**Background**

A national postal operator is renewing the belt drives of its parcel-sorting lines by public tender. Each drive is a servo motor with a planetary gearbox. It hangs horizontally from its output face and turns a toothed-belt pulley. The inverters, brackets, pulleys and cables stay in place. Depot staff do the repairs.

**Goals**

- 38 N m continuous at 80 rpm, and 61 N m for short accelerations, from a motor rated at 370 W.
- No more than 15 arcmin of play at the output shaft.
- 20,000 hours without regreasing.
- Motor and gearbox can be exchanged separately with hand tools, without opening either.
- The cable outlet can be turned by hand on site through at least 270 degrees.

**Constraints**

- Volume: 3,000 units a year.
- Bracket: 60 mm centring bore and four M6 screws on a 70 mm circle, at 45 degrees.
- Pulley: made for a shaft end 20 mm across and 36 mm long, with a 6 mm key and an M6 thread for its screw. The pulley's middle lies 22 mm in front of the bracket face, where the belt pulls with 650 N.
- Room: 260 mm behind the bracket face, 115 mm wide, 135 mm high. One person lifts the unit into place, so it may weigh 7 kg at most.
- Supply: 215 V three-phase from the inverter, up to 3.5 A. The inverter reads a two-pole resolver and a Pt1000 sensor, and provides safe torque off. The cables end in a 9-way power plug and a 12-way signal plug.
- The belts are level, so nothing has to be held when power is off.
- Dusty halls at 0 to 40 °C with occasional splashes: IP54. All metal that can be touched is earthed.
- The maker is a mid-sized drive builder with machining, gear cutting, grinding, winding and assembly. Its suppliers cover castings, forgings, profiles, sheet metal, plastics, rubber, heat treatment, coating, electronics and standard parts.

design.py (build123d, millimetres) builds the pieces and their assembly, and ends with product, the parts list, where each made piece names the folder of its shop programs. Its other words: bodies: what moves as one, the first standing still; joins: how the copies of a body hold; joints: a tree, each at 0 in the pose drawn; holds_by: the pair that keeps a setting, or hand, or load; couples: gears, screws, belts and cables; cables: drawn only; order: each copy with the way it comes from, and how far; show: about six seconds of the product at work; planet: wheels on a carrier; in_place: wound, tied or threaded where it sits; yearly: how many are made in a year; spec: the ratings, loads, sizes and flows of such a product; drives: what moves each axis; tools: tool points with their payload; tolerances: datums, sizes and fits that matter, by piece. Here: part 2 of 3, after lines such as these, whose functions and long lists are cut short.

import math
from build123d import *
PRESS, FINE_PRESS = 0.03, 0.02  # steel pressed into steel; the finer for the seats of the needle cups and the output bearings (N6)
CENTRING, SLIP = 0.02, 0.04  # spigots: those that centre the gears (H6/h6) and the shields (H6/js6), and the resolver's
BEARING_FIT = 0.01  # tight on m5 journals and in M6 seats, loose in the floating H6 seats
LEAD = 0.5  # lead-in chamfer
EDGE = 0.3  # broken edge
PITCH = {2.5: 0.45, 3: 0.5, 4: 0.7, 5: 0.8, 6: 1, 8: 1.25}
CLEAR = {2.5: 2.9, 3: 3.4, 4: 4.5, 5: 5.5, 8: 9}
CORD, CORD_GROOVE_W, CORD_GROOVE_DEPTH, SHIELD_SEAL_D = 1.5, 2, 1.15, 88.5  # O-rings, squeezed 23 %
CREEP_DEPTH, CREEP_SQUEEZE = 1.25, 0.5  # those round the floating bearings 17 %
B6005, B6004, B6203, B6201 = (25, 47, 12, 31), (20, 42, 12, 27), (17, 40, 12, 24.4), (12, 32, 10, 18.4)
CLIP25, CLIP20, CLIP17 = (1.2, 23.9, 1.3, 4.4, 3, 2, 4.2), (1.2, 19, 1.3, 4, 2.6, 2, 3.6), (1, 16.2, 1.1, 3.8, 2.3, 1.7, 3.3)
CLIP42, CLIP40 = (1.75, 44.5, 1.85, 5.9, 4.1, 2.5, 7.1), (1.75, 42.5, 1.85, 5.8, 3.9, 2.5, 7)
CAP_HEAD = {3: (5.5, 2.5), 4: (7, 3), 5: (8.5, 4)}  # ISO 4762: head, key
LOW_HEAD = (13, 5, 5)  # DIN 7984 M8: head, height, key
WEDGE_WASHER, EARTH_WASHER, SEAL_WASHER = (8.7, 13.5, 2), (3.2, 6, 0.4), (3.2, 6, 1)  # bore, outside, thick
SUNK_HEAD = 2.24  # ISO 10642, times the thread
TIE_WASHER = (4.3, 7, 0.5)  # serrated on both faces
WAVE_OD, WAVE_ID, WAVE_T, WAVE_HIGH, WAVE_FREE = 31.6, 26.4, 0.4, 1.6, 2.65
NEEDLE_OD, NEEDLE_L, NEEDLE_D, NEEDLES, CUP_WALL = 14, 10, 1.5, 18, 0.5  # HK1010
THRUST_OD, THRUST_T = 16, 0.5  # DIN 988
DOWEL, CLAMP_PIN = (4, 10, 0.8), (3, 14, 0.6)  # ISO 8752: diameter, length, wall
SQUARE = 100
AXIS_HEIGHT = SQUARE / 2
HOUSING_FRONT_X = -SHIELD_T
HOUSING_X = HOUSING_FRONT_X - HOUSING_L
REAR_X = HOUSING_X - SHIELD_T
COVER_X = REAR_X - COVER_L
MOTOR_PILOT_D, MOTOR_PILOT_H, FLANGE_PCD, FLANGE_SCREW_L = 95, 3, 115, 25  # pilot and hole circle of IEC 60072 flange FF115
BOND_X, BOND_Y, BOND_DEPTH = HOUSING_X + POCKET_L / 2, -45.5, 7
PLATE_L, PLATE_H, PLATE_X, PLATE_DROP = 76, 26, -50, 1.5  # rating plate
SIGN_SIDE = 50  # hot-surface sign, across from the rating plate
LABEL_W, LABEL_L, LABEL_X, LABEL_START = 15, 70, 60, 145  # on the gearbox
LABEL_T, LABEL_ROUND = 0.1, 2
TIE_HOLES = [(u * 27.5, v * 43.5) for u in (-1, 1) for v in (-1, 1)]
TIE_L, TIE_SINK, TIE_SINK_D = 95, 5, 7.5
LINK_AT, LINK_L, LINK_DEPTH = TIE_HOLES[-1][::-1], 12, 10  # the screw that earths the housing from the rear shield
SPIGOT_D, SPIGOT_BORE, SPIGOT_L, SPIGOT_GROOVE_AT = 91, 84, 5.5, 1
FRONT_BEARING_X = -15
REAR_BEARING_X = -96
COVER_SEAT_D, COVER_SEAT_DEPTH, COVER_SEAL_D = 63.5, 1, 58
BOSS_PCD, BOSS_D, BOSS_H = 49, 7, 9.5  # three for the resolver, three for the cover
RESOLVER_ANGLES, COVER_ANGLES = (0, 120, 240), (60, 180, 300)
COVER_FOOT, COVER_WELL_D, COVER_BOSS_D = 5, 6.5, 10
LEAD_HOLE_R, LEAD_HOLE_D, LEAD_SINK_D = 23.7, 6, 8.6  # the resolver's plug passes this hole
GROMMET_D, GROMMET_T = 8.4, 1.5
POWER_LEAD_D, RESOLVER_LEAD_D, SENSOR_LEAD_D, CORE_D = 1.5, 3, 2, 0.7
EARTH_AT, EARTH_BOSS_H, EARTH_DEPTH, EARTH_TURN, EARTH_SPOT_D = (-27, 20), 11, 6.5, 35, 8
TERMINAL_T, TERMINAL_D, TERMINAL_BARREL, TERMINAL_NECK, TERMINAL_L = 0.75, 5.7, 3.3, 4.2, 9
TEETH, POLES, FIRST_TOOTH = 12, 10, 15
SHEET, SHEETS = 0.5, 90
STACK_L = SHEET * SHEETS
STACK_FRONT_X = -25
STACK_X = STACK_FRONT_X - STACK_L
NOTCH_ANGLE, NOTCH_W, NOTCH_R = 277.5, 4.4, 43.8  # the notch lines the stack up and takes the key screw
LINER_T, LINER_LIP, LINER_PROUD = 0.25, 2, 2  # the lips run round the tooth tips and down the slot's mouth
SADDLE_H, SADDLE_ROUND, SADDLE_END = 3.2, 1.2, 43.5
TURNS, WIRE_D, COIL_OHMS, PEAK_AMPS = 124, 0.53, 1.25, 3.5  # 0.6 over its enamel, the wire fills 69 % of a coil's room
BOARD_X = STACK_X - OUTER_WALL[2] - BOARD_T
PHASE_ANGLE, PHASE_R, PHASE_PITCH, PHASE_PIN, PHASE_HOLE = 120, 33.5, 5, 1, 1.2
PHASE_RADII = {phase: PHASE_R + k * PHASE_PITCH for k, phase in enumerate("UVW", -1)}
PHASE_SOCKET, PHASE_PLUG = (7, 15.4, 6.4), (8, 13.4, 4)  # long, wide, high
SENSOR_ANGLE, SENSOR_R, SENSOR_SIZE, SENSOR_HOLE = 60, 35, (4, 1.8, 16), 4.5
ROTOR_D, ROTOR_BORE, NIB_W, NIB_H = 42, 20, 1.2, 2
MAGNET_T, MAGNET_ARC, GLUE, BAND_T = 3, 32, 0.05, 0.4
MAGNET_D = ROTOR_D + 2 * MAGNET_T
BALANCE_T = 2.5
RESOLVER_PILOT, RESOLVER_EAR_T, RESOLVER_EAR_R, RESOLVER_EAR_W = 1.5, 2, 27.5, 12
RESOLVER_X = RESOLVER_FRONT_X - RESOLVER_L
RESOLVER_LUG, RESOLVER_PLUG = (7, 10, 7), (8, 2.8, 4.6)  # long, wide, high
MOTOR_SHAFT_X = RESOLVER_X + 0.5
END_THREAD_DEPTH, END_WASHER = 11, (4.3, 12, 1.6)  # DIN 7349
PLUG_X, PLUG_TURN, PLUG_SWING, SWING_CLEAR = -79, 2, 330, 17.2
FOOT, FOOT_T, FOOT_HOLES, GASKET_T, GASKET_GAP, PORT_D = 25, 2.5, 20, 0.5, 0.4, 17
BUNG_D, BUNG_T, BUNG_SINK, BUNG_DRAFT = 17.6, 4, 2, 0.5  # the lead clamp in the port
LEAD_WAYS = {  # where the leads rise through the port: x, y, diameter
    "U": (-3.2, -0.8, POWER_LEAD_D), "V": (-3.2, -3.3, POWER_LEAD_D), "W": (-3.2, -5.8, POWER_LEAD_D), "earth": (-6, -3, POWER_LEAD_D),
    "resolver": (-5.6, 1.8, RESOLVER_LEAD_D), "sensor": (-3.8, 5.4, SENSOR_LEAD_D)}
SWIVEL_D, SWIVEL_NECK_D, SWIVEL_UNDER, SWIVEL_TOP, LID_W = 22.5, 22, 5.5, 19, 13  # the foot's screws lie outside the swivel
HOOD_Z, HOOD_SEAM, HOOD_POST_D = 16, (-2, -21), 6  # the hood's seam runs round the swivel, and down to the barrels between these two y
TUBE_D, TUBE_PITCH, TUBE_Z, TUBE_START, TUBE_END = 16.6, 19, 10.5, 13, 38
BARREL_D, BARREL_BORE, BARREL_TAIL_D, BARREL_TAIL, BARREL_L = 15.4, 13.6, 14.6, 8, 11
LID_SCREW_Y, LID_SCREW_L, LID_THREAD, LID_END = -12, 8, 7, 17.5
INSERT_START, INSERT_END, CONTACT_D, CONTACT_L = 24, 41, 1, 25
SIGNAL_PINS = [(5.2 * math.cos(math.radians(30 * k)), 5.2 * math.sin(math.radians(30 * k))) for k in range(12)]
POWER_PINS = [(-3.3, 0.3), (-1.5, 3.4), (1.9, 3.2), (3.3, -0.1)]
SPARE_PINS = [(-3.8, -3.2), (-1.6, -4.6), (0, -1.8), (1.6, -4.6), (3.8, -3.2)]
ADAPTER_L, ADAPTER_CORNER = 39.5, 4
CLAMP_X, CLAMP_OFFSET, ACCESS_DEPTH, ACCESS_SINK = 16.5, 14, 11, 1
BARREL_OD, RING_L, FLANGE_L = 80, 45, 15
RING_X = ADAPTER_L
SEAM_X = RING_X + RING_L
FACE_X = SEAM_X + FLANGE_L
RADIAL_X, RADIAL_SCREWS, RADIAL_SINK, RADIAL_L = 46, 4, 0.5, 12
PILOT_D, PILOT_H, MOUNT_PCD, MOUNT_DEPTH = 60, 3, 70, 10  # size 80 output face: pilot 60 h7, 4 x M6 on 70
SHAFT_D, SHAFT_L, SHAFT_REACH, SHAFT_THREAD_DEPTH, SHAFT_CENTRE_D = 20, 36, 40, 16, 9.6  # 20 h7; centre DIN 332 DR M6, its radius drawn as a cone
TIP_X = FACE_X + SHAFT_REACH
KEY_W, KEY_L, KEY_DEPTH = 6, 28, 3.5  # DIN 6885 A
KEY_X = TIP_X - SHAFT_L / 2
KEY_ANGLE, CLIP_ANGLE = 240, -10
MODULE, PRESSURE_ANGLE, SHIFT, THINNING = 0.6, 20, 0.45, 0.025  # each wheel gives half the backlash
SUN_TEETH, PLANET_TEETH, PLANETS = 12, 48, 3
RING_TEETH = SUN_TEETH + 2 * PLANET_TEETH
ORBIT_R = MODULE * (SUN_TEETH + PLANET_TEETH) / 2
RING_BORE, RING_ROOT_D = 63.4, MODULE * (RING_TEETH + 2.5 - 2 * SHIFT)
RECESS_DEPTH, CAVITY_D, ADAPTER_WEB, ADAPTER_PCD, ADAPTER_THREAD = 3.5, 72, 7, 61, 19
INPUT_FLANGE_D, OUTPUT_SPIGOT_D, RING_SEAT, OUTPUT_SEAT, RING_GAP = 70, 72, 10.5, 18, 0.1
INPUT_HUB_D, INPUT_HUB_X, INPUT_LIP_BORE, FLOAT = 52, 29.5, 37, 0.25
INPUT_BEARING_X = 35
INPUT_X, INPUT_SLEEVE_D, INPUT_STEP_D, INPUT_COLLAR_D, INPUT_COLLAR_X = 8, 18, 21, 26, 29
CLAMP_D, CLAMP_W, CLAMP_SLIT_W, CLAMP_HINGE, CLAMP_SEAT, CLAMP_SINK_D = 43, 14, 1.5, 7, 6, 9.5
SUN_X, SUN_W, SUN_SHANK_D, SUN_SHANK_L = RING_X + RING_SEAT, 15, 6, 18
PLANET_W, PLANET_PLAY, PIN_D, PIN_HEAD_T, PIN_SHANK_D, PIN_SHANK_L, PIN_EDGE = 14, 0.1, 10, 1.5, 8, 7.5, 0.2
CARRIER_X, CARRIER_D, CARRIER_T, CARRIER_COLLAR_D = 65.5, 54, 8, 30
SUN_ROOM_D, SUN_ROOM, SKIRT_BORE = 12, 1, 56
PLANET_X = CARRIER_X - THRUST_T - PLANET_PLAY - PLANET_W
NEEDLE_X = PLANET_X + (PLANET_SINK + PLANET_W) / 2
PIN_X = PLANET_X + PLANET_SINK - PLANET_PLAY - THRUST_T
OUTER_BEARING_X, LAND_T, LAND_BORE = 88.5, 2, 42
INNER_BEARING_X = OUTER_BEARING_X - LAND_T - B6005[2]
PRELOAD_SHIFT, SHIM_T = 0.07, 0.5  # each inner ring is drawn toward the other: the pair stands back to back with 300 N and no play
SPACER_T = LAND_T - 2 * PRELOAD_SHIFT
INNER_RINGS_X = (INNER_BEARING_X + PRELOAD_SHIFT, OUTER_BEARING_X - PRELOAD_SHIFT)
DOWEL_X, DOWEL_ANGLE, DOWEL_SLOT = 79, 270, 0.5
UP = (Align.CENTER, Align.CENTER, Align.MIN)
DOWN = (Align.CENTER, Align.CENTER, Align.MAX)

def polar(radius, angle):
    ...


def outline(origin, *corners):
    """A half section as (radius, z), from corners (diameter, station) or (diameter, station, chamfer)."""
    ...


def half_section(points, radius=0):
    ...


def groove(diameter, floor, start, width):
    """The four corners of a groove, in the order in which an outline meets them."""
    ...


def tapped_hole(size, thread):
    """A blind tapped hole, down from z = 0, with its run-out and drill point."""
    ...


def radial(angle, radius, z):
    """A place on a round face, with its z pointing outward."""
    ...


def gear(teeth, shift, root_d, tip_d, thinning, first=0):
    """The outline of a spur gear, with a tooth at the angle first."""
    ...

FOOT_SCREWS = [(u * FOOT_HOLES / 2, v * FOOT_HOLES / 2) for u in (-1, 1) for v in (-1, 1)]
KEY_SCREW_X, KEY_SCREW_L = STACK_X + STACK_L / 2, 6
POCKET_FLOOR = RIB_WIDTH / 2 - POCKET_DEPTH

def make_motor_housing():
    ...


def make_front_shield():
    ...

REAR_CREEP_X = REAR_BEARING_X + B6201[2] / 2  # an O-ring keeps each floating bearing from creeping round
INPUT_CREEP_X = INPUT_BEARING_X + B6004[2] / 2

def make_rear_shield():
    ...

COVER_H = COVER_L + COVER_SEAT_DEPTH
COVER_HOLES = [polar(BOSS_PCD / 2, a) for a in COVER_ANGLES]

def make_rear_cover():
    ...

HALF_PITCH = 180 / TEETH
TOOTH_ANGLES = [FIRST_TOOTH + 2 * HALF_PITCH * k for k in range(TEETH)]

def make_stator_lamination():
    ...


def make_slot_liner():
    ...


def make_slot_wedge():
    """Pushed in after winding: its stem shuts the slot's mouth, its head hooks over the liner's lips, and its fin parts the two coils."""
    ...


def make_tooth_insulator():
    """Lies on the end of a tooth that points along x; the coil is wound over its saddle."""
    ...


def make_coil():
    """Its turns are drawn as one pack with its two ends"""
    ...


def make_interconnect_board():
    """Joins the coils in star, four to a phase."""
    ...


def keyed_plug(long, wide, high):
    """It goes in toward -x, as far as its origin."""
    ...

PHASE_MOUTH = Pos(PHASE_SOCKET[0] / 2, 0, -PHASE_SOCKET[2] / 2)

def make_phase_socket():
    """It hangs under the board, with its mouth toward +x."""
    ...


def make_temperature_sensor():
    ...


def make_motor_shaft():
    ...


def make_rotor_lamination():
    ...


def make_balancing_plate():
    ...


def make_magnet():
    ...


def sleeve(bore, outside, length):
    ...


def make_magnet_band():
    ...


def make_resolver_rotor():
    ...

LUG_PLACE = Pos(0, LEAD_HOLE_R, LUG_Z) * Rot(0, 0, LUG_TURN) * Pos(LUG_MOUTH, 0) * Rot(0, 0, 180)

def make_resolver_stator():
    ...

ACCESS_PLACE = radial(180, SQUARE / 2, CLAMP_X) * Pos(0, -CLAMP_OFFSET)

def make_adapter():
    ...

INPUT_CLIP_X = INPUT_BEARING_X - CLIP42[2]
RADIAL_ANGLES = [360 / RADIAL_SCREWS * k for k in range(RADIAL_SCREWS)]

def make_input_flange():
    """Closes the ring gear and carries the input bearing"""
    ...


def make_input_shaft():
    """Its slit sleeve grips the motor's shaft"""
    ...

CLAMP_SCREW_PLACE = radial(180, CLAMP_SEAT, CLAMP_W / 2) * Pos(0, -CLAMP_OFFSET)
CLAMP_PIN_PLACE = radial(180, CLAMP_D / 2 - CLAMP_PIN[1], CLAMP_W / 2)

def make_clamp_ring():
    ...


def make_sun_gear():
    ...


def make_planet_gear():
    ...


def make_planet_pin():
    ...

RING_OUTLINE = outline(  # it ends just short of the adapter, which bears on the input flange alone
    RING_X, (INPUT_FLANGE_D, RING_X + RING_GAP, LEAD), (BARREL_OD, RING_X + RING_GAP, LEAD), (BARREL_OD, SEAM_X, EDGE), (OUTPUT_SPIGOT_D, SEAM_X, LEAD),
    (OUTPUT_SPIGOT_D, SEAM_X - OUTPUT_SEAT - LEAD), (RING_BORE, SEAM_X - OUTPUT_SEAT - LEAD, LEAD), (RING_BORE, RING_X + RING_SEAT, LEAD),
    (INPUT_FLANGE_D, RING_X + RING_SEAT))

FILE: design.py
RADIAL_SINK_D = 4 * SUNK_HEAD + 2 * RADIAL_SINK


def make_ring_gear():
    """The barrel of the gearbox; its teeth are cut straight into it."""
    with BuildPart() as ring:
        revolve(half_section(RING_OUTLINE))
        extrude(gear(RING_TEETH, -SHIFT, RING_BORE - LEAD, RING_ROOT_D, -THINNING), amount=RING_L, dir=(0, 0, 1), mode=Mode.SUBTRACT)
        with Locations(*[radial(a, BARREL_OD / 2, RADIAL_X - RING_X) for a in RADIAL_ANGLES]):
            CounterSinkHole(CLEAR[4] / 2, RADIAL_SINK_D / 2, depth=RADIAL_L / 2, counter_sink_angle=90)
        with Locations(radial(DOWEL_ANGLE, BARREL_OD / 2, DOWEL_X - RING_X)):
            Hole(DOWEL[0] / 2, depth=DOWEL[1])
    return ring.part


OUTPUT_FLANGE_X, SKIRT_X = SEAM_X - OUTPUT_SEAT, INNER_BEARING_X + LEAD
OUTPUT_SPIGOT = OUTPUT_SPIGOT_D - CENTRING  # the ring slides on cold and is turned until its pin goes in; retaining compound then locks it
OUTPUT_SEAT_D = B6005[1] - FINE_PRESS  # a class tighter than in steel, as the flange grows when warm
OUTPUT_FLANGE_OUTLINE = outline(  # its spigot runs on round the carrier as a skirt
    OUTPUT_FLANGE_X, (OUTPUT_SEAT_D, SKIRT_X, LEAD), (SKIRT_BORE, SKIRT_X), (SKIRT_BORE, OUTPUT_FLANGE_X, LEAD), (OUTPUT_SPIGOT, OUTPUT_FLANGE_X, LEAD),
    (OUTPUT_SPIGOT, SEAM_X), (BARREL_OD, SEAM_X, EDGE), (BARREL_OD, FACE_X, EDGE), (PILOT_D, FACE_X), (PILOT_D, FACE_X + PILOT_H, LEAD),
    (OUTPUT_SEAT_D, FACE_X + PILOT_H, LEAD), *groove(OUTPUT_SEAT_D, LAND_BORE, OUTER_BEARING_X, -LAND_T))
DOWEL_DEPTH = DOWEL[1] - (BARREL_OD - OUTPUT_SPIGOT_D) / 2 + 1.5


def make_output_flange():
    with BuildPart() as flange:
        revolve(half_section(OUTPUT_FLANGE_OUTLINE))
        with Locations((0, 0, FACE_X - OUTPUT_FLANGE_X)), PolarLocations(MOUNT_PCD / 2, 4, 45):
            add(tapped_hole(6, MOUNT_DEPTH), mode=Mode.SUBTRACT)
            CounterSinkHole(6 / 2, 6 / 2 + EDGE, depth=MOUNT_DEPTH, counter_sink_angle=90)
        with Locations(radial(DOWEL_ANGLE, OUTPUT_SPIGOT / 2, DOWEL_X - OUTPUT_FLANGE_X)):
            Hole(DOWEL[0] / 2, depth=DOWEL_DEPTH)
    return flange.part


OUTPUT_JOURNAL, SHIM_X, OUTPUT_CLIP_X = B6005[0] + BEARING_FIT, INNER_RINGS_X[0] - SHIM_T, INNER_RINGS_X[1] + B6005[2]
OUTPUT_GROOVE_X = OUTPUT_CLIP_X + CLIP25[0] - CLIP25[2]  # the shim is picked so that the circlip bears on the groove's outer flank
CARRIER_OUTLINE = outline(
    CARRIER_X, (0, CARRIER_X), (CARRIER_D, CARRIER_X, LEAD), (CARRIER_D, CARRIER_X + CARRIER_T, LEAD), (CARRIER_COLLAR_D, CARRIER_X + CARRIER_T),
    (CARRIER_COLLAR_D, SHIM_X), (OUTPUT_JOURNAL, SHIM_X), *groove(OUTPUT_JOURNAL, CLIP25[1], OUTPUT_GROOVE_X, CLIP25[2]),
    (OUTPUT_JOURNAL, TIP_X - SHAFT_L, EDGE), (SHAFT_D, TIP_X - SHAFT_L), (SHAFT_D, TIP_X, 1), (0, TIP_X))
KEYWAY_W = KEY_W - PRESS  # P9
KEY_PLACE = radial(0, SHAFT_D / 2 - KEY_DEPTH, KEY_X - CARRIER_X)


def make_carrier_shaft():
    """Output shaft and planet carrier in one."""
    with BuildPart() as shaft:
        revolve(half_section(CARRIER_OUTLINE))
        with Locations(Rot(180, 0, 0)), PolarLocations(ORBIT_R, PLANETS):
            CounterSinkHole(PIN_SHANK_D / 2, PIN_SHANK_D / 2 + PIN_EDGE, depth=2 * CARRIER_T, counter_sink_angle=90)
        Cylinder(SUN_ROOM_D / 2, SUN_ROOM, align=UP, mode=Mode.SUBTRACT)  # room for the sun's float
        with Locations((0, 0, TIP_X - CARRIER_X)):
            add(tapped_hole(6, SHAFT_THREAD_DEPTH), mode=Mode.SUBTRACT)
            CounterSinkHole(6 / 2, SHAFT_CENTRE_D / 2, depth=SHAFT_THREAD_DEPTH, counter_sink_angle=60)
        with BuildSketch(Plane(KEY_PLACE)):
            SlotOverall(KEY_L, KEYWAY_W)
        extrude(amount=KEY_W, mode=Mode.SUBTRACT)
    return shaft.part


SPACER_OUTLINE = outline(0, (B6005[0] + 0.1, 0), (CARRIER_COLLAR_D, 0), (CARRIER_COLLAR_D, SPACER_T), (B6005[0] + 0.1, SPACER_T))


def make_bearing_spacer():
    """Ground to suit each pair of bearings: it is shorter than the flange's land, and so sets their preload."""
    with BuildPart() as spacer:
        revolve(half_section(SPACER_OUTLINE))
    return spacer.part


# ---------------------------------------------------------------- Gasket and labels
def foot_sketch():
    with BuildSketch() as foot:
        RectangleRounded(FOOT, FOOT, (FOOT - FOOT_HOLES) / 2)
        Circle(PORT_D / 2, mode=Mode.SUBTRACT)
        with Locations(*FOOT_SCREWS):
            Circle(CLEAR[2.5] / 2, mode=Mode.SUBTRACT)
    return foot.sketch


def make_connector_gasket():
    with BuildPart() as gasket:
        extrude(foot_sketch(), amount=GASKET_T)
    return gasket.part


def make_lead_clamp():
    """A silicone bung. The port squeezes it onto the leads, so that turning the connector does not pull on their solder joints."""
    with BuildPart() as clamp:
        with BuildSketch():
            Circle(BUNG_D / 2)
            for x, y, diameter in LEAD_WAYS.values():
                with Locations((x, y)):
                    Circle(diameter / 2, mode=Mode.SUBTRACT)
        extrude(amount=BUNG_T, dir=(0, 0, -1), taper=BUNG_DRAFT)
    return clamp.part


def make_rating_plate():
    with BuildPart() as label:
        with BuildSketch():
            RectangleRounded(PLATE_L, PLATE_H, LABEL_ROUND)
        extrude(amount=LABEL_T)
    return label.part


def make_hot_surface_sign():
    """The yellow warning triangle, drawn without its print."""
    with BuildPart() as label:
        with BuildSketch() as triangle:
            RegularPolygon(SIGN_SIDE / math.sqrt(3), 3, rotation=90)
            fillet(triangle.vertices(), LABEL_ROUND)
        extrude(amount=LABEL_T)
    return label.part


LABEL_ARC = math.degrees(LABEL_L / (BARREL_OD / 2))


def make_gearbox_label():
    with BuildPart() as label:
        with BuildSketch(Plane.XZ):
            with Locations((BARREL_OD / 2, 0)):
                Rectangle(LABEL_T, LABEL_W, align=Align.MIN)
        revolve(revolution_arc=LABEL_ARC)
        fillet(label.edges().sort_by(SortBy.LENGTH)[:4], LABEL_ROUND)
    return label.part


# ---------------------------------------------------------------- Twin connector (bought)
TUBES = [(side * TUBE_PITCH / 2, TUBE_Z) for side in (-1, 1)]


def make_connector_foot():
    with BuildPart() as foot:
        extrude(foot_sketch(), amount=FOOT_T)
        add(sleeve(PORT_D, SWIVEL_NECK_D, SWIVEL_UNDER))
    return foot.part


def connector_shell():
    half = (TUBE_PITCH + TUBE_D) / 2 + EDGE
    with BuildPart() as body:
        with BuildSketch(Plane.XZ.offset(-SWIVEL_D)):
            with Locations(*TUBES):
                Circle(TUBE_D / 2)
        extrude(amount=SWIVEL_D + TUBE_END)
        with Locations((0, (SWIVEL_D - LID_END) / 2, SWIVEL_UNDER)):
            Box(LID_W, SWIVEL_D + LID_END, SWIVEL_TOP - SWIVEL_UNDER, align=UP)
        with Locations((0, -TUBE_END / 2, TUBE_Z)):
            Box(LID_W, TUBE_END - 4, TUBE_D / 3)
        with BuildSketch():  # in plan it narrows from the barrels to the swivel
            shoulder = polar(SWIVEL_D / 2, 20)
            Polygon((-half, -TUBE_END), (half, -TUBE_END), (half, -TUBE_START), shoulder, (-shoulder[0], shoulder[1]), (-half, -TUBE_START), align=None)
            Circle(SWIVEL_D / 2)
        extrude(amount=SWIVEL_TOP, mode=Mode.INTERSECT)
        Cylinder(SWING_CLEAR, SWIVEL_UNDER, align=UP, mode=Mode.SUBTRACT)  # it swings clear of the foot's screws
        with Locations((0, -TUBE_START, 0)):
            Box(2 * SWIVEL_D, 2 * SWIVEL_D, SWIVEL_UNDER, align=(Align.CENTER, Align.MIN, Align.MIN), mode=Mode.SUBTRACT)
        with Locations((0, 0, SWIVEL_UNDER)):
            Cylinder(SWIVEL_NECK_D / 2, TUBE_D / 2, align=UP)
        Cylinder(PORT_D / 2, HOOD_Z, align=UP, mode=Mode.SUBTRACT)
        for bore, depth in ((BARREL_TAIL_D, BARREL_TAIL), (BARREL_BORE, TUBE_END - TUBE_START - 4)):
            with BuildSketch(Plane.XZ.offset(TUBE_END)):
                with Locations(*TUBES):
                    Circle(bore / 2)
            extrude(amount=-depth, mode=Mode.SUBTRACT)
        with BuildSketch(Plane.XY.offset(SWIVEL_UNDER + 1)):  # the ways from the port to both barrels
            Polygon((0, -4), (3, -TUBE_START - 5), (14, -TUBE_START - 5), (14, -TUBE_START), (7, 4), (0, 4), align=None)
            mirror(about=Plane.YZ)
        extrude(amount=HOOD_Z - SWIVEL_UNDER - 1, mode=Mode.SUBTRACT)
        with Locations((0, LID_SCREW_Y, SWIVEL_UNDER)):
            Cylinder(HOOD_POST_D / 2, SWIVEL_TOP - SWIVEL_UNDER, align=UP)
    return body.part


def under_hood():
    with BuildPart() as room:
        with BuildSketch(Plane.YZ):
            Polygon((HOOD_SEAM[1], 0), (SWIVEL_D, 0), (SWIVEL_D, HOOD_Z), (HOOD_SEAM[0], HOOD_Z), align=None)
        extrude(amount=SWIVEL_D, both=True)
        with Locations((0, LID_SCREW_Y)):
            Cylinder(HOOD_POST_D / 2, HOOD_Z, align=UP)
    return room.part


def make_connector_head():
    with BuildPart() as head:
        add(connector_shell())
        add(under_hood(), mode=Mode.INTERSECT)
        with Locations((0, LID_SCREW_Y, HOOD_Z)):
            Hole(3 / 2, depth=LID_THREAD)
    return head.part


def make_connector_hood():
    with BuildPart() as hood:
        add(connector_shell())
        add(under_hood(), mode=Mode.SUBTRACT)
        with Locations((0, LID_SCREW_Y, SWIVEL_TOP)):
            CounterSinkHole(CLEAR[3] / 2, 3 * SUNK_HEAD / 2 + EDGE, counter_sink_angle=90)
    return hood.part


def make_connector_barrel():
    with BuildPart() as barrel:
        Cylinder(BARREL_D / 2, BARREL_L, align=UP)
        with BuildSketch():
            RegularPolygon(BARREL_D / 2 - EDGE, 8, major_radius=False, rotation=22.5)
        extrude(amount=BARREL_L, mode=Mode.INTERSECT)
        Cylinder(TUBE_D / 2, 1.5, align=UP)
        Cylinder(BARREL_TAIL_D / 2, BARREL_TAIL, align=DOWN)
        Hole(BARREL_BORE / 2)
    return barrel.part


INSERT_L = INSERT_END - INSERT_START


def make_signal_insert():
    with BuildPart() as insert:
        Cylinder(BARREL_BORE / 2, INSERT_L, align=UP)
        with Locations((0, 0, INSERT_L)):
            add(sleeve(5.5, 7.5, 6))
        with Locations(*SIGNAL_PINS):
            Hole(CONTACT_D / 2)
    return insert.part


def make_power_insert():
    with BuildPart() as insert:
        Cylinder(BARREL_BORE / 2, INSERT_L, align=UP)
        with BuildSketch(Plane.XY.offset(INSERT_L)):  # the shroud round the live contacts
            Circle(BARREL_BORE / 2 - 1.2)
            with Locations((0, -4.8)):
                Rectangle(BARREL_BORE, 6, mode=Mode.SUBTRACT)
            with Locations(*POWER_PINS):
                Circle(1.2, mode=Mode.SUBTRACT)
            with Locations(SPARE_PINS[2]):
                Circle(1.2, mode=Mode.SUBTRACT)
        extrude(amount=6)
        with Locations(*POWER_PINS, *SPARE_PINS):
            Hole(CONTACT_D / 2)
    return insert.part


def make_contact():
    with BuildPart() as pin:
        Cylinder(CONTACT_D / 2, CONTACT_L, align=UP)
        fillet(pin.edges().sort_by(Axis.Z)[-1], 0.4)
    return pin.part


# ---------------------------------------------------------------- Standard parts
def socket(key, top, depth):
    with BuildPart() as hexagon:
        with BuildSketch(Plane.XY.offset(top)):
            RegularPolygon(key / 2, 6, major_radius=False)
        extrude(amount=-depth)
    return hexagon.part


def screw(size, length, head, key, top):
    """head: its corners (diameter, z), from the shank to the top."""
    with BuildPart() as part:
        revolve(half_section(outline(0, (0, -length), (size, -length, 0.08 * size), *head, (0, top))))
        add(socket(key, top, 0.5 * size), mode=Mode.SUBTRACT)
    return part.part


def make_cap_screw(size, length):
    head, key = CAP_HEAD[size]
    return screw(size, length, [(size, 0), (head, 0), (head, size, 0.1 * size)], key, size)


def make_low_screw(size, length, head, high, key):
    return screw(size, length, [(size, 0), (head, 0), (head, high, 0.1 * size)], key, high)


def make_sunk_screw(size, length, key):
    return screw(size, length, [(size, -(SUNK_HEAD - 1) * size / 2), (SUNK_HEAD * size, 0)], key, 0)


def make_round_screw(size, length, head, high, key):
    return screw(size, length, [(size, 0), (head, 0), (head, 0.2 * high), (0.85 * head, 0.65 * high), (0.5 * head, high)], key, high)


def make_set_screw(size, length, key):
    return screw(size, length, [(size, 0, EDGE)], key, 0)


def ball_track(bearing):
    """Radius of the ball circle, and of a ball."""
    bore, outside = bearing[:2]
    return (bore + outside) / 4, 0.14 * (outside - bore)


def make_inner_ring(bearing):
    bore, _, width, shoulder = bearing
    track, ball = ball_track(bearing)
    with BuildPart() as ring:
        revolve(half_section(outline(0, (bore, 0, LEAD), (shoulder, 0), (shoulder, width), (bore, width, LEAD))))
        with Locations((0, 0, width / 2)):
            Torus(track + 0.04 * ball, 1.04 * ball + 0.02, mode=Mode.SUBTRACT)
    return ring.part


def make_bearing_seal(bearing):
    bore, outside, _, shoulder = bearing
    return sleeve(shoulder + 0.1, bore + outside - shoulder + 1.4, 0.8)


def make_outer_ring(bearing, seals=True):
    bore, outside, width, shoulder = bearing
    track, ball = ball_track(bearing)
    land = bore + outside - shoulder
    with BuildPart() as ring:
        revolve(half_section(outline(0, (land + 1.4, 0), (outside, 0, LEAD), (outside, width, LEAD), (land + 1.4, width), *groove(land + 1.4, land, width - 1, 2 - width))))
        with Locations((0, 0, width / 2)), PolarLocations(track, int(2.2 * track / ball)):
            Sphere(ball, rotation=(0, 0, 90))
        if seals:
            with Locations((0, 0, 0.2), (0, 0, width - 1)):
                add(make_bearing_seal(bearing))
    return ring.part


def make_shaft_circlip(thick, floor, _, lug, back, hole, gap):
    inner, across = floor / 2, gap / 2 + hole
    with BuildPart() as clip:
        with BuildSketch() as flat:
            with Locations((0, 0.2 * back)):
                Circle(inner + 0.8 * back)
            with Locations((-across, -0.6 * inner), (across, -0.6 * inner)):
                Rectangle(2 * hole, inner + lug, align=(Align.CENTER, Align.MAX))
            Circle(inner + lug, mode=Mode.INTERSECT)
            Circle(inner, mode=Mode.SUBTRACT)
            Rectangle(gap, inner + 2 * lug, align=(Align.CENTER, Align.MAX), mode=Mode.SUBTRACT)
            fillet(flat.vertices(), 0.15 * back)
            down = math.sqrt((inner + lug - hole) ** 2 - across**2)
            with Locations((-across, -down), (across, -down)):
                Circle(hole / 2, mode=Mode.SUBTRACT)
        extrude(amount=thick)
    return clip.part


def make_bore_circlip(thick, floor, _, lug, back, hole, gap):
    outer = floor / 2
    reach, across = outer - lug + hole, gap / 2 + hole
    turn = math.asin(across / reach)
    with BuildPart() as clip:
        with BuildSketch() as flat:
            Circle(outer + back)
            with Locations((0, -0.2 * back)):
                Circle(outer - 0.8 * back, mode=Mode.SUBTRACT)
            with Locations(Rot(0, 0, math.degrees(turn))), Locations((-gap / 4, -outer)):
                Rectangle(2 * hole + gap / 2, 2 * lug)
            mirror(about=Plane.YZ)
            Circle(outer, mode=Mode.INTERSECT)
            Rectangle(gap, 2 * outer, align=(Align.CENTER, Align.MAX), mode=Mode.SUBTRACT)
            fillet(flat.vertices(), 0.2 * back)
            with Locations(*[(side * across, -reach * math.cos(turn)) for side in (-1, 1)]):
                Circle(hole / 2, mode=Mode.SUBTRACT)
        extrude(amount=thick)
    return clip.part


def make_wave_spring():
    wave = (WAVE_HIGH - WAVE_T) / 2
    rims = [Edge.make_spline([(*polar(d / 2, a), wave + wave * math.cos(math.radians(3 * a))) for a in range(0, 360, 10)], periodic=True) for d in (WAVE_ID, WAVE_OD)]
    with BuildPart() as spring:
        extrude(Face.make_surface_from_curves(*rims), amount=WAVE_T, dir=(0, 0, 1))
    return spring.part


def make_needle_cup():
    with BuildPart() as cup:
        Cylinder(NEEDLE_OD / 2, NEEDLE_L)
        fillet(cup.edges().filter_by(GeomType.CIRCLE), 0.8 * CUP_WALL)
        Cylinder(NEEDLE_OD / 2 - CUP_WALL, NEEDLE_L - 2 * CUP_WALL, mode=Mode.SUBTRACT)
        Cylinder(PIN_D / 2 + 0.2 * NEEDLE_D, NEEDLE_L, mode=Mode.SUBTRACT)
    return cup.part


def make_needle_cage():
    middle, room = (PIN_D + NEEDLE_D) / 2, NEEDLE_L - 2 * CUP_WALL
    with BuildPart() as needles:
        Cylinder(middle + 0.25 * NEEDLE_D, room - 0.2)
        Cylinder(middle - 0.2 * NEEDLE_D, room, mode=Mode.SUBTRACT)
        with PolarLocations(middle, NEEDLES):
            Cylinder(NEEDLE_D / 2 - 0.01, room - 1.2)
    return needles.part


def make_o_ring(bore):
    with BuildPart() as ring:
        Torus((bore + CORD) / 2, CORD / 2)
    return ring.part


def make_key():
    with BuildPart() as key:
        with BuildSketch():
            SlotOverall(KEY_L, KEY_W)
        extrude(amount=KEY_W)
        chamfer(key.edges().filter_by(Plane.XY), EDGE)
    return key.part


def make_spring_pin(diameter, length, wall):
    with BuildPart() as pin:
        Cylinder(diameter / 2, length, align=UP)
        chamfer(pin.edges().filter_by(GeomType.CIRCLE), wall / 2)
        Hole(diameter / 2 - wall)
        Box(DOWEL_SLOT, diameter, length, align=(Align.CENTER, Align.MAX, Align.MIN), mode=Mode.SUBTRACT)
    return pin.part


def make_grommet():
    with BuildPart() as grommet:
        revolve(half_section(outline(
            0, (RESOLVER_LEAD_D, -GROMMET_T, EDGE), (GROMMET_D, -GROMMET_T, LEAD), *groove(GROMMET_D, LEAD_HOLE_D, 0, GROMMET_T),
            (GROMMET_D, 2 * GROMMET_T, LEAD), (RESOLVER_LEAD_D, 2 * GROMMET_T, EDGE))))
    return grommet.part


def make_earth_terminal():
    with BuildPart() as terminal:
        with BuildSketch():
            Circle(TERMINAL_D / 2)
            Rectangle(TERMINAL_NECK + 0.6, 0.85 * TERMINAL_BARREL, align=(Align.MIN, Align.CENTER))
            Circle(3.2 / 2, mode=Mode.SUBTRACT)
        extrude(amount=TERMINAL_T)
        with BuildSketch(Plane.YZ.offset(TERMINAL_NECK)):
            with Locations((0, TERMINAL_BARREL / 2)):
                Circle(TERMINAL_BARREL / 2)
                Circle(TERMINAL_BARREL / 2 - TERMINAL_T, mode=Mode.SUBTRACT)
        extrude(amount=TERMINAL_L - TERMINAL_NECK)
    return terminal.part


# ---------------------------------------------------------------- Places
def on_axis(station, angle=0):
    return Pos(station, 0, AXIS_HEIGHT) * Plane.YZ.location * Rot(0, 0, angle)


def on_planet(k, station):
    return on_axis(station, KEY_ANGLE + 360 / PLANETS * k) * Pos(ORBIT_R, 0)


def in_barrel(side, distance):
    """Along the signal (0) or the power barrel (1), with z toward its mouth."""
    return SWIVEL * Plane.XZ.offset(distance).location * Pos(*TUBES[side])


REARWARD = Rot(180, 0, 0)
ON_PORT = Pos(PLUG_X, 0, SQUARE)
CONNECTOR = ON_PORT * Pos(0, 0, GASKET_GAP)
SWIVEL = CONNECTOR * Rot(0, 0, PLUG_TURN)
EARTH_SEATS = [on_axis(REAR_X + EARTH_BOSS_H) * Pos(*EARTH_AT), Pos(BOND_X, BOND_Y, AXIS_HEIGHT + POCKET_FLOOR)]
EARTH = EARTH_SEATS[0] * Pos(0, 0, EARTH_WASHER[2]) * Rot(0, 0, EARTH_TURN)  # the lug lies on its serrated washer
TIE_SEATS = [on_axis(REAR_X + TIE_SINK) * Pos(*at) * REARWARD for at in (*TIE_HOLES, LINK_AT)]
ON_BOARD = on_axis(BOARD_X, PHASE_ANGLE - 90) * Pos(0, PHASE_R)
IN_LUG = on_axis(RESOLVER_X) * LUG_PLACE

GROMMET = on_axis(REAR_X + COVER_SEAT_DEPTH) * Pos(0, LEAD_HOLE_R)
COVER_SEATS = [on_axis(COVER_X + COVER_H - COVER_FOOT) * Pos(*at) * REARWARD for at in COVER_HOLES]
FLANGE_SEATS = [on_axis(HOUSING_FRONT_X, 45 + 90 * k) * Pos(FLANGE_PCD / 2, 0) * REARWARD for k in range(4)]
CONTACT_START = INSERT_START - 3
SEAL_AT = SPIGOT_GROOVE_AT + CORD_GROOVE_W / 2
SPIGOT_LAND = SEAL_AT + CORD_GROOVE_W

if __name__ == "__main__":
    stator_sheet, rotor_sheet, liner, insulator, coil = make_stator_lamination(), make_rotor_lamination(), make_slot_liner(), make_tooth_insulator(), make_coil()
    wedge, tie_washer = make_slot_wedge(), sleeve(*TIE_WASHER)
    magnet, balancing_plate, shield_seal = make_magnet(), make_balancing_plate(), make_o_ring(SHIELD_SEAL_D)
    barrel, contact = make_connector_barrel(), make_contact()
    planet, planet_pin, cup, cage, thrust_washer = make_planet_gear(), make_planet_pin(), make_needle_cup(), make_needle_cage(), sleeve(PIN_D + 0.06, THRUST_OD, THRUST_T)
    output_outer, output_inner, output_seal = make_outer_ring(B6005, seals=False), make_inner_ring(B6005), make_bearing_seal(B6005)
    tie_screw, flange_screw, m5_screw = make_cap_screw(4, TIE_L), make_low_screw(8, FLANGE_SCREW_L, *LOW_HEAD), make_cap_screw(5, 16)
    cover_screw, resolver_screw, radial_screw = make_cap_screw(3, 12), make_cap_screw(3, 8), make_sunk_screw(4, RADIAL_L, 2.5)
    foot_screw, earth_screw = make_round_screw(2.5, 8, 5, 2.1, 1.5), make_round_screw(3, 6, 5.7, 1.65, 2)
    wedge_washer, earth_washer, seal_washer = sleeve(*WEDGE_WASHER), sleeve(*EARTH_WASHER), sleeve(*SEAL_WASHER)
    output_bearings = (INNER_BEARING_X, OUTER_BEARING_X)
    assembly = Compound(children=[
        on_axis(HOUSING_X) * make_motor_housing(),  # Motor housing-1
        on_axis(0) * make_front_shield(),  # Front shield-1
        on_axis(REAR_X) * make_rear_shield(),  # Rear shield-1
        on_axis(COVER_X) * make_rear_cover(),  # Rear cover-1
        *[on_axis(x) * shield_seal for x in (HOUSING_FRONT_X - SEAL_AT, HOUSING_X + SEAL_AT)],  # Shield O-ring
        on_axis(REAR_X + COVER_SEAT_DEPTH + CORD_GROOVE_DEPTH / 2) * make_o_ring(COVER_SEAL_D),  # Cover O-ring-1
        *[seat * tie_washer for seat in TIE_SEATS],  # Serrated washer
        *[seat * Pos(0, 0, TIE_WASHER[2]) * tie_screw for seat in TIE_SEATS[:-1]],  # Tie screw
        TIE_SEATS[-1] * Pos(0, 0, TIE_WASHER[2]) * make_cap_screw(4, LINK_L),  # Housing earth screw-1
        *[seat * seal_washer for seat in COVER_SEATS],  # Sealing washer
        *[seat * Pos(0, 0, SEAL_WASHER[2]) * cover_screw for seat in COVER_SEATS],  # Cover screw
        EARTH * make_earth_terminal(),  # Earth terminal-1
        *[seat * earth_washer for seat in EARTH_SEATS],  # Earth washer
        *[seat * Pos(0, 0, EARTH_WASHER[2] + lug) * earth_screw for seat, lug in zip(EARTH_SEATS, (TERMINAL_T, 0))],  # Earth screw
        *[on_axis(STACK_X + SHEET * k) * stator_sheet for k in range(SHEETS)],  # Stator lamination
        on_axis(KEY_SCREW_X) * radial(NOTCH_ANGLE, NOTCH_R + KEY_SCREW_L, 0) * make_set_screw(4, KEY_SCREW_L, 2),  # Stator key screw-1
        *[on_axis(STACK_X - LINER_PROUD, a + HALF_PITCH) * liner for a in TOOTH_ANGLES],  # Slot liner
        *[on_axis(STACK_X, a) * REARWARD * insulator for a in TOOTH_ANGLES],  # Tooth insulator
        *[on_axis(STACK_FRONT_X, a) * insulator for a in TOOTH_ANGLES],  # Tooth insulator
        *[on_axis(STACK_X + STACK_L / 2, a) * coil for a in TOOTH_ANGLES],  # Coil
        *[on_axis(STACK_X - LINER_PROUD, a + HALF_PITCH) * Rot(90, 0, 0) * wedge for a in TOOTH_ANGLES],  # Slot wedge
        on_axis(STACK_X - SADDLE_H, SENSOR_ANGLE) * make_temperature_sensor(),  # Temperature sensor-1
        on_axis(BOARD_X) * make_interconnect_board(),  # Interconnect board-1
        ON_BOARD * make_phase_socket(),  # Phase socket-1
        ON_BOARD * PHASE_MOUTH * keyed_plug(*PHASE_PLUG),  # Phase plug-1
        on_axis(MOTOR_SHAFT_X) * make_motor_shaft(),  # Motor shaft-1
        *[on_axis(x) * balancing_plate for x in (STACK_FRONT_X, STACK_X - BALANCE_T)],  # Balancing plate
        *[on_axis(STACK_FRONT_X - SHEET * (k + 1)) * rotor_sheet for k in range(SHEETS)],  # Rotor lamination
        *[on_axis(STACK_X, 360 / POLES * k) * magnet for k in range(POLES)],  # Magnet
        on_axis(STACK_X) * make_magnet_band(),  # Magnet band-1
        on_axis(FRONT_BEARING_X) * make_outer_ring(B6203),  # Front bearing outer ring-1
        on_axis(FRONT_BEARING_X) * make_inner_ring(B6203),  # Front bearing inner ring-1
        on_axis(FRONT_BEARING_X - CLIP40[2]) * make_bore_circlip(*CLIP40),  # Front bore circlip-1
        on_axis(FRONT_BEARING_X + B6203[2]) * make_shaft_circlip(*CLIP17),  # Motor shaft circlip-1
        on_axis(REAR_BEARING_X) * make_outer_ring(B6201),  # Rear bearing outer ring-1
        on_axis(REAR_BEARING_X) * make_inner_ring(B6201),  # Rear bearing inner ring-1
        on_axis(REAR_BEARING_X - WAVE_HIGH) * make_wave_spring(),  # Wave spring-1
        on_axis(REAR_CREEP_X) * make_o_ring(B6201[1] - CREEP_SQUEEZE),  # Rear bearing O-ring-1
        GROMMET * make_grommet(),  # Grommet-1
        on_axis(RESOLVER_X) * make_resolver_stator(),  # Resolver stator-1
        on_axis(RESOLVER_X) * make_resolver_rotor(),  # Resolver rotor-1
        IN_LUG * keyed_plug(*RESOLVER_PLUG),  # Resolver plug-1
        on_axis(RESOLVER_X - END_WASHER[2]) * sleeve(*END_WASHER),  # Resolver washer-1
        on_axis(RESOLVER_X - END_WASHER[2]) * REARWARD * make_cap_screw(4, 10),  # Shaft end screw-1
        *[on_axis(REAR_X + COVER_SEAT_DEPTH - RESOLVER_EAR_T, a) * Pos(BOSS_PCD / 2, 0) * REARWARD * resolver_screw for a in RESOLVER_ANGLES],  # Resolver screw
        ON_PORT * Pos(0, 0, -BUNG_SINK) * make_lead_clamp(),  # Lead clamp-1
        ON_PORT * make_connector_gasket(),  # Connector gasket-1
        CONNECTOR * make_connector_foot(),  # Connector foot-1
        SWIVEL * make_connector_head(),  # Connector head-1
        SWIVEL * make_connector_hood(),  # Connector hood-1
        *[in_barrel(side, TUBE_END) * barrel for side in (0, 1)],  # Connector barrel
        in_barrel(0, INSERT_START) * make_signal_insert(),  # Signal insert-1
        in_barrel(1, INSERT_START) * make_power_insert(),  # Power insert-1
        *[in_barrel(0, CONTACT_START) * Pos(*at) * contact for at in SIGNAL_PINS],  # Contact
        *[in_barrel(1, CONTACT_START) * Pos(*at) * contact for at in POWER_PINS + SPARE_PINS],  # Contact
        SWIVEL * Pos(0, LID_SCREW_Y, SWIVEL_TOP - EDGE) * make_sunk_screw(3, LID_SCREW_L, 2),  # Lid screw-1
        *[CONNECTOR * Pos(*at, FOOT_T) * foot_screw for at in FOOT_SCREWS],  # Connector screw
        on_axis(PLATE_X) * radial(0, SQUARE / 2, 0) * Pos(0, PLATE_DROP) * make_rating_plate(),  # Rating plate-1
        on_axis(PLATE_X) * radial(180, SQUARE / 2, 0) * make_hot_surface_sign(),  # Hot surface sign-1
        on_axis(0) * make_adapter(),  # Adapter-1
        *[seat * wedge_washer for seat in FLANGE_SEATS],  # Flange washer
        *[seat * Pos(0, 0, WEDGE_WASHER[2]) * flange_screw for seat in FLANGE_SEATS],  # Flange screw
        *[on_axis(ADAPTER_L - ADAPTER_WEB, 45 + 90 * k) * Pos(ADAPTER_PCD / 2, 0) * REARWARD * m5_screw for k in range(4)],  # Adapter screw
        on_axis(0) * ACCESS_PLACE * Pos(0, 0, -ACCESS_SINK) * make_set_screw(8, 8, 4),  # Access plug-1
        on_axis(INPUT_HUB_X) * make_input_flange(),  # Input flange-1
        on_axis(INPUT_BEARING_X) * make_outer_ring(B6004),  # Input bearing outer ring-1
        on_axis(INPUT_BEARING_X) * make_inner_ring(B6004),  # Input bearing inner ring-1
        on_axis(INPUT_CREEP_X) * make_o_ring(B6004[1] - CREEP_SQUEEZE),  # Input bearing O-ring-1
        on_axis(INPUT_CLIP_X) * make_bore_circlip(*CLIP42),  # Input bore circlip-1
        on_axis(INPUT_BEARING_X + B6004[2]) * make_shaft_circlip(*CLIP20),  # Input shaft circlip-1
        on_axis(INPUT_X) * make_input_shaft(),  # Input shaft-1
        on_axis(CLAMP_X - CLAMP_W / 2) * make_clamp_ring(),  # Clamp ring-1
        on_axis(CLAMP_X - CLAMP_W / 2) * CLAMP_SCREW_PLACE * m5_screw,  # Clamp screw-1
        on_axis(CLAMP_X - CLAMP_W / 2) * CLAMP_PIN_PLACE * make_spring_pin(*CLAMP_PIN),  # Clamp pin-1
        on_axis(SUN_X, 180 / SUN_TEETH) * make_sun_gear(),  # Sun gear-1
        *[on_planet(k, PLANET_X) * planet for k in range(PLANETS)],  # Planet gear
        *[on_planet(k, NEEDLE_X) * cup for k in range(PLANETS)],  # Needle cup
        *[on_planet(k, NEEDLE_X) * cage for k in range(PLANETS)],  # Needle cage
        *[on_planet(k, x) * thrust_washer for k in range(PLANETS) for x in (PIN_X, CARRIER_X - THRUST_T)],  # Thrust washer
        *[on_planet(k, PIN_X) * planet_pin for k in range(PLANETS)],  # Planet pin
        on_axis(RING_X) * make_ring_gear(),  # Ring gear-1
        *[on_axis(RADIAL_X) * radial(a, BARREL_OD / 2 - RADIAL_SINK, 0) * radial_screw for a in RADIAL_ANGLES],  # Radial screw
        on_axis(DOWEL_X) * radial(DOWEL_ANGLE, BARREL_OD / 2 - EDGE - DOWEL[1], 0) * make_spring_pin(*DOWEL),  # Spring pin-1
        on_axis(OUTPUT_FLANGE_X) * make_output_flange(),  # Output flange-1
        *[on_axis(x) * output_outer for x in output_bearings],  # Output bearing outer ring
        *[on_axis(x) * output_inner for x in INNER_RINGS_X],  # Output bearing inner ring
        *[on_axis(x + z) * output_seal for x in output_bearings for z in (0.2, B6005[2] - 1)],  # Output bearing seal
        on_axis(INNER_RINGS_X[1] - SPACER_T) * make_bearing_spacer(),  # Bearing spacer-1
        on_axis(SHIM_X) * sleeve(B6005[0] + 0.1, CARRIER_COLLAR_D, SHIM_T),  # Bearing shim-1
        on_axis(CARRIER_X, KEY_ANGLE) * make_carrier_shaft(),  # Carrier shaft-1
        on_axis(OUTPUT_CLIP_X, CLIP_ANGLE + 90) * make_shaft_circlip(*CLIP25),  # Output circlip-1
        on_axis(CARRIER_X, KEY_ANGLE) * KEY_PLACE * make_key(),  # Key-1
        on_axis(LABEL_X, LABEL_START) * make_gearbox_label(),  # Gearbox label-1
    ])


# ---------------------------------------------------------------- The product
def copies(name, count, first=1):
    return [f"{name}-{k}" for k in range(first, first + count)]


def point(place, x=0, y=0, z=0):
    return [round(v, 2) for v in (place * Pos(x, y, z)).position]


def put(names, way, travel=None):
    return {"put": [names] if isinstance(names, str) else names, "from": list(way), **({"travel": travel} if travel else {})}


def outward(angle):
    return [0, *(round(v, 4) for v in polar(1, angle))]


def female(size, start, end):
    return {"male": False, "d": size, "pitch": PITCH[size], "from": list(start), "to": list(end)}


def made(folder, material, finish, **more):
    return {"folder": folder, "material": material, "finish": finish, **more}


def bought(name, material, finish, grams, **more):
    return {"bought": name, "material": material, "finish": finish, "grams": grams, **more}


def held(diameter, z, size, **more):
    """A round face on its piece's axis, with the band that the drawing gives it."""
    return {"at": [diameter / 2, 0, z], "size": size, **more}


def heading(place, x=0, y=0, z=0):
    return [round(v, 4) for v in ((place * Pos(x, y, z)).position - place.position).normalized()]


def lead(diameter, finish, fixed, turning):
    """Its stations (point, way) in the motor, then those that turn with the connector."""
    return {"d": diameter, "finish": finish, "through": [[body, list(at), list(way)] for body, stations in (("frame", fixed), ("connector", turning)) for at, way in stations]}


FRONT, REAR, TOP, NEAR, FAR = (1, 0, 0), (-1, 0, 0), (0, 0, 1), (0, -1, 0), (0, 1, 0)
BLACK = "#1b1b1d paint"
TWIN = "twin motor connector 615/915, angled, 12 signal and 9 power contacts, 630 V 14 A, its earth contact bonded to the shell"
RESOLVER = "brushless resolver size 15, 2 poles, 7 V 10 kHz, ratio 0.5, with a 6-way socket"
OUTPUT_BEARING = "deep groove ball bearing 6005-2RS C3, 25 x 47 x 12"
NEEDLE_BEARING = "drawn cup needle bearing HK1010, 10 x 14 x 10"
stator_sheets, rotor_sheets = copies("Stator lamination", SHEETS), copies("Rotor lamination", SHEETS)
magnets, coils, liners, wedges = copies("Magnet", POLES), copies("Coil", TEETH), copies("Slot liner", TEETH), copies("Slot wedge", TEETH)
rear_insulators, front_insulators = copies("Tooth insulator", TEETH), copies("Tooth insulator", TEETH, TEETH + 1)
contacts = copies("Contact", len(SIGNAL_PINS + POWER_PINS + SPARE_PINS))
connector = ["Connector head-1", "Connector hood-1", *copies("Connector barrel", 2), "Signal insert-1", "Power insert-1", *contacts]
planets = range(1, PLANETS + 1)


JACKET_ENDS = {"resolver": (-7, -13, 9.5), "sensor": (-7, -13, 13.5)}  # in the connector, behind the signal insert
TO_BARRELS = heading(SWIVEL, y=-1)


def through_port(way):
    """Up through its own hole in the lead clamp."""
    return [(point(ON_PORT, *LEAD_WAYS[way][:2], z), TOP) for z in (-BUNG_SINK - BUNG_T, -BUNG_SINK)]


def power_lead(way, finish, pin, *start):
    across, up = POWER_PINS[pin]
    return lead(POWER_LEAD_D, finish, [*start, *through_port(way)], [
        (point(SWIVEL, 6 + across / 3, -7, TUBE_Z - 0.5 + up / 2), (0.6, -0.7, 0.35)), (point(in_barrel(1, CONTACT_START), across, up), TO_BARRELS)])


def phase_lead(phase, finish, pin):
    return power_lead(phase, finish, pin, (point(ON_BOARD * PHASE_MOUTH, PHASE_PLUG[0] / 2, PHASE_RADII[phase] - PHASE_R), heading(ON_BOARD, x=1)))


def signal_cable(way, finish, cores, *start):
    """A jacketed cable, and its cores from the jacket's end to their contacts."""
    end = SWIVEL * Pos(JACKET_ENDS[way])
    return [lead(LEAD_WAYS[way][2], finish, [*start, *through_port(way)], [(point(end), TO_BARRELS)]),
            *[lead(CORE_D, f"{colour} plastic", [], [(point(end, *(v / 10 for v in (SIGNAL_PINS[pin][0], 0, SIGNAL_PINS[pin][1]))), TO_BARRELS),
                                                     (point(in_barrel(0, CONTACT_START), *SIGNAL_PINS[pin]), TO_BARRELS)]) for colour, pin in cores]]


def plug_in(name, socket):
    """It comes from the rear, and is then pushed sideways into its socket."""
    return {"put": [name], "path": [[5 * v for v in heading(socket, x=1)], [25 * v for v in REAR]]}


def output_bearing(k):
    return [f"Output bearing outer ring-{k}", f"Output bearing inner ring-{k}", *copies("Output bearing seal", 2, 2 * k - 1)]


def bearing(name):
    return [f"{name} bearing outer ring-1", f"{name} bearing inner ring-1"]


product = {
    "name": "Servo motor with planetary gearbox",
    "yearly": 3000,
    "pieces": {
        "Motor housing": made("motor_housing", "aluminium 6063-T6", BLACK),
        "Front shield": made("front_shield", "aluminium A380", BLACK),
        "Rear shield": made("rear_shield", "aluminium A380", BLACK),
        "Rear cover": made("rear_cover", "aluminium A380", BLACK),
        "Stator lamination": made("stator_lamination", "electrical steel M400-50A", "steel"),
        "Slot liner": made("slot_liner", "PET", "white plastic"),  # a class F laminate of polyester film and fleece
        "Slot wedge": made("slot_wedge", "PPS-GF40", "#8a6a3c plastic"),
        "Tooth insulator": made("tooth_insulator", "PPS-GF40", "black plastic"),
        "Interconnect board": made("interconnect_board", "FR4", "green"),
        "Motor shaft": made("motor_shaft", "steel C45", "ground steel"),
        "Rotor lamination": made("rotor_lamination", "electrical steel M400-50A", "steel"),
        "Balancing plate": made("balancing_plate", "aluminium 6061-T6", "aluminium"),
        "Lead clamp": made("lead_clamp", "silicone", "#a8402f rubber"),
        "Connector gasket": made("connector_gasket", "rubber FKM", "black rubber"),
        "Rating plate": made("rating_plate", "PET", "white plastic"),
        "Hot surface sign": made("hot_surface_sign", "PET", "yellow plastic"),
        "Gearbox label": made("gearbox_label", "PET", "white plastic"),
        "Adapter": made("adapter", "aluminium 6061-T6", BLACK),
        "Input flange": made("input_flange", "aluminium 6061-T6", "aluminium"),
        "Input shaft": made("input_shaft", "alloy steel 42CrMo4", "steel"),
        "Clamp ring": made("clamp_ring", "steel C45", "blackened steel"),
        "Sun gear": made("sun_gear", "case-hardening steel 16MnCr5", "steel"),
        "Planet gear": made("planet_gear", "case-hardening steel 16MnCr5", "steel"),
        "Planet pin": made("planet_pin", "bearing steel 100Cr6", "ground steel"),
        "Ring gear": made("ring_gear", "alloy steel 42CrMo4", BLACK),
        "Output flange": made("output_flange", "aluminium 7075-T6", "aluminium"),
        "Carrier shaft": made("carrier_shaft", "alloy steel 42CrMo4", "ground steel"),
        "Bearing spacer": made("bearing_spacer", "free-cutting steel 11SMnPb30", "steel"),
        "Coil": bought(f"enamelled copper winding wire {WIRE_D} mm, grade 2, class F, {TURNS} turns, {COIL_OHMS} ohm", "copper", "copper", 33),  # the wire is bought; it is wound on the tooth
        "Magnet": bought(f"NdFeB arc magnet N45SH, {MAGNET_D} x {ROTOR_D} x {STACK_L:g}, {MAGNET_ARC} degrees, width and length ground +0/-0.1", "NdFeB", "nickel", 12.5),
        "Magnet band": bought("glass banding tape 0.2 mm, resin coated, two layers", "glass fibre", "#d9c98f plastic", 5),
        "Temperature sensor": bought("slot temperature sensor Pt1000, 4 x 1.8 x 16, reinforced insulation 4 kV (two polyimide sleeves), with a jacketed lead", "polyimide", "#b9772a plastic", 0.2),
        "Phase socket": bought("keyed board header, side entry, 3 ways at 5 mm, 400 V 6 A, 150 C", "PPS", "#e8e2d0 plastic", 0.9),
        "Phase plug": bought("keyed crimp plug with friction lock, 3 ways at 5 mm, 400 V 6 A, 150 C", "PPS", "#e8e2d0 plastic", 0.7),
        "Resolver plug": bought("keyed crimp plug with friction lock, 2 x 3 ways at 1.25 mm, 50 V 1 A, 150 C", "PPS", "#e8e2d0 plastic", 0.2),
        "Resolver stator": bought(RESOLVER, "stainless steel", "steel", 62),
        "Resolver rotor": bought(RESOLVER, "stainless steel", "steel", 25),
        "Connector foot": bought(TWIN, "zinc", BLACK, 9),
        "Connector head": bought(TWIN, "zinc", BLACK, 14, threads=[female(3, (0, LID_SCREW_Y, HOOD_Z), (0, LID_SCREW_Y, HOOD_Z - LID_THREAD))]),
        "Connector hood": bought(TWIN, "zinc", BLACK, 37),
        "Connector barrel": bought(TWIN, "brass", "nickel", 5),
        "Signal insert": bought(TWIN, "PBT", "#1f8a2a plastic", 3),
        "Power insert": bought(TWIN, "PBT", "#f0661e plastic", 3),
        "Contact": bought(TWIN, "brass", "gold", 0.2),
        "Earth terminal": bought("crimp ring terminal M3, bare, 0.5-1.5 mm2", "copper, tinned", "tin", 0.42),
        # these three are sealed on both sides (2RS) and have C3 clearance
        "Front bearing outer ring": {"bought": "BEARING 6203"},
        "Front bearing inner ring": {"bought": "BEARING 6203"},
        "Rear bearing outer ring": {"bought": "BEARING 6201"},
        "Rear bearing inner ring": {"bought": "BEARING 6201"},
        "Input bearing outer ring": {"bought": "BEARING 6004"},
        "Input bearing inner ring": {"bought": "BEARING 6004"},
        "Output bearing outer ring": bought(OUTPUT_BEARING, "bearing steel 100Cr6", "bright steel", 54),
        "Output bearing inner ring": bought(OUTPUT_BEARING, "bearing steel 100Cr6", "bright steel", 22),
        "Output bearing seal": bought(OUTPUT_BEARING, "rubber NBR", "#a8402f rubber", 1),
        "Needle cup": bought(NEEDLE_BEARING, "case-hardened sheet steel", "bright steel", 2.25),
        "Needle cage": bought(NEEDLE_BEARING, "bearing steel 100Cr6 needles in a steel cage", "bright steel", 1.84),
        "Thrust washer": bought("shim ring 10 x 16 x 0.5, hardened spring steel, DIN 988", "spring steel", "steel", 0.48),
        "Bearing shim": bought("shim ring 25 x 30 x 0.5, hardened spring steel, from a set in steps of 0.02", "spring steel", "steel", 0.83),
        "Wave spring": bought(f"wave spring washer for bearing 6201, {WAVE_OD} x {WAVE_ID} x {WAVE_T}, {WAVE_FREE} high free, 60 N at {WAVE_HIGH}", "spring steel", "bright steel", 0.74, flexible=True),
        "Front bore circlip": bought("bore circlip DIN 472 40 x 1.75, groove 42.5 x 1.85", "spring steel", "blackened spring steel", 4.97),
        "Input bore circlip": bought("bore circlip DIN 472 42 x 1.75, groove 44.5 x 1.85", "spring steel", "blackened spring steel", 5.43),
        "Motor shaft circlip": bought("shaft circlip DIN 471 17 x 1, groove 16.2 x 1.1", "spring steel", "blackened spring steel", 0.83),
        "Input shaft circlip": bought("shaft circlip DIN 471 20 x 1.2, groove 19 x 1.3", "spring steel", "blackened spring steel", 1.31),
        "Output circlip": bought("shaft circlip DIN 471 25 x 1.2, groove 23.9 x 1.3", "spring steel", "#8f7f32 steel", 1.84),
        "Key": bought("parallel key DIN6885 A 6 x 6 x 28, steel C45", "steel C45", "bright steel", 7.55),
        "Spring pin": bought("slotted spring pin ISO 8752 4 x 10, heavy duty, 11.24 kN", "spring steel", "oiled spring steel", 0.58),
        "Clamp pin": bought("slotted spring pin ISO 8752 3 x 14, heavy duty, 6.32 kN", "spring steel", "oiled spring steel", 0.46),
        "Grommet": bought("silicone rubber grommet for a 6 mm hole, 6 x 3, 1.5 mm panel, 180 C", "silicone", "black rubber", 0.2, flexible=True),
        "Resolver washer": bought("heavy washer DIN 7349 M4, 4.3 x 12 x 1.6, zinc steel", "steel", "zinc steel", 1.24),
        "Flange washer": bought("wedge lock washer pair M8, 8.7 x 13.5 x 2", "stainless steel", BLACK, 1.3),  # drawn as one plain ring
        "Earth washer": bought("serrated lock washer DIN 6798 A, 3.2 x 6 x 0.4", "spring steel", "zinc steel", 0.06),  # drawn without its teeth
        "Serrated washer": bought("serrated safety washer M4, 4.3 x 7 x 0.5", "spring steel", "zinc steel", 0.09),  # likewise
        "Sealing washer": bought("flat sealing washer M3, 3.2 x 6 x 1, soft copper", "copper", "copper", 0.18),
        "Shield O-ring": {"bought": f"ORING {SHIELD_SEAL_D}x{CORD}", "material": "rubber FKM"},
        "Cover O-ring": {"bought": f"ORING {COVER_SEAL_D}x{CORD}", "material": "rubber FKM"},
        "Rear bearing O-ring": {"bought": f"ORING {B6201[1] - CREEP_SQUEEZE}x{CORD}", "material": "rubber FKM"},
        "Input bearing O-ring": {"bought": f"ORING {B6004[1] - CREEP_SQUEEZE}x{CORD}", "material": "rubber FKM"},
        "Tie screw": {"bought": f"ISO4762 M4x{TIE_L}", "finish": "blackened steel"},
        "Housing earth screw": {"bought": f"ISO4762 M4x{LINK_L}", "finish": "zinc steel"},
        "Cover screw": {"bought": "ISO4762 M3x12", "finish": "blackened steel"},
        "Resolver screw": {"bought": "ISO4762 M3x8"},
        "Shaft end screw": {"bought": "ISO4762 M4x10"},
        "Earth screw": {"bought": "ISO7380 M3x6", "finish": "zinc steel"},
        "Lid screw": {"bought": f"ISO10642 M3x{LID_SCREW_L}", "finish": BLACK},
        "Connector screw": {"bought": "ISO7045 M2.5x8", "finish": BLACK},
        "Flange screw": bought(f"low head cap screw DIN 7984 M8x{FLANGE_SCREW_L}", "steel 8.8", BLACK, 13.5, threads=[{**female(8, (0, 0, 0), (0, 0, -FLANGE_SCREW_L)), "male": True}]),
        "Adapter screw": {"bought": "ISO4762 M5x16"},
        "Clamp screw": {"bought": "ISO4762 M5x16", "finish": "blackened steel"},
        "Radial screw": {"bought": f"ISO10642 M4x{RADIAL_L}", "finish": BLACK},
        "Stator key screw": {"bought": f"ISO4026 M4x{KEY_SCREW_L}", "finish": BLACK},
        "Access plug": {"bought": "ISO4026 M8x8", "finish": BLACK},
    },
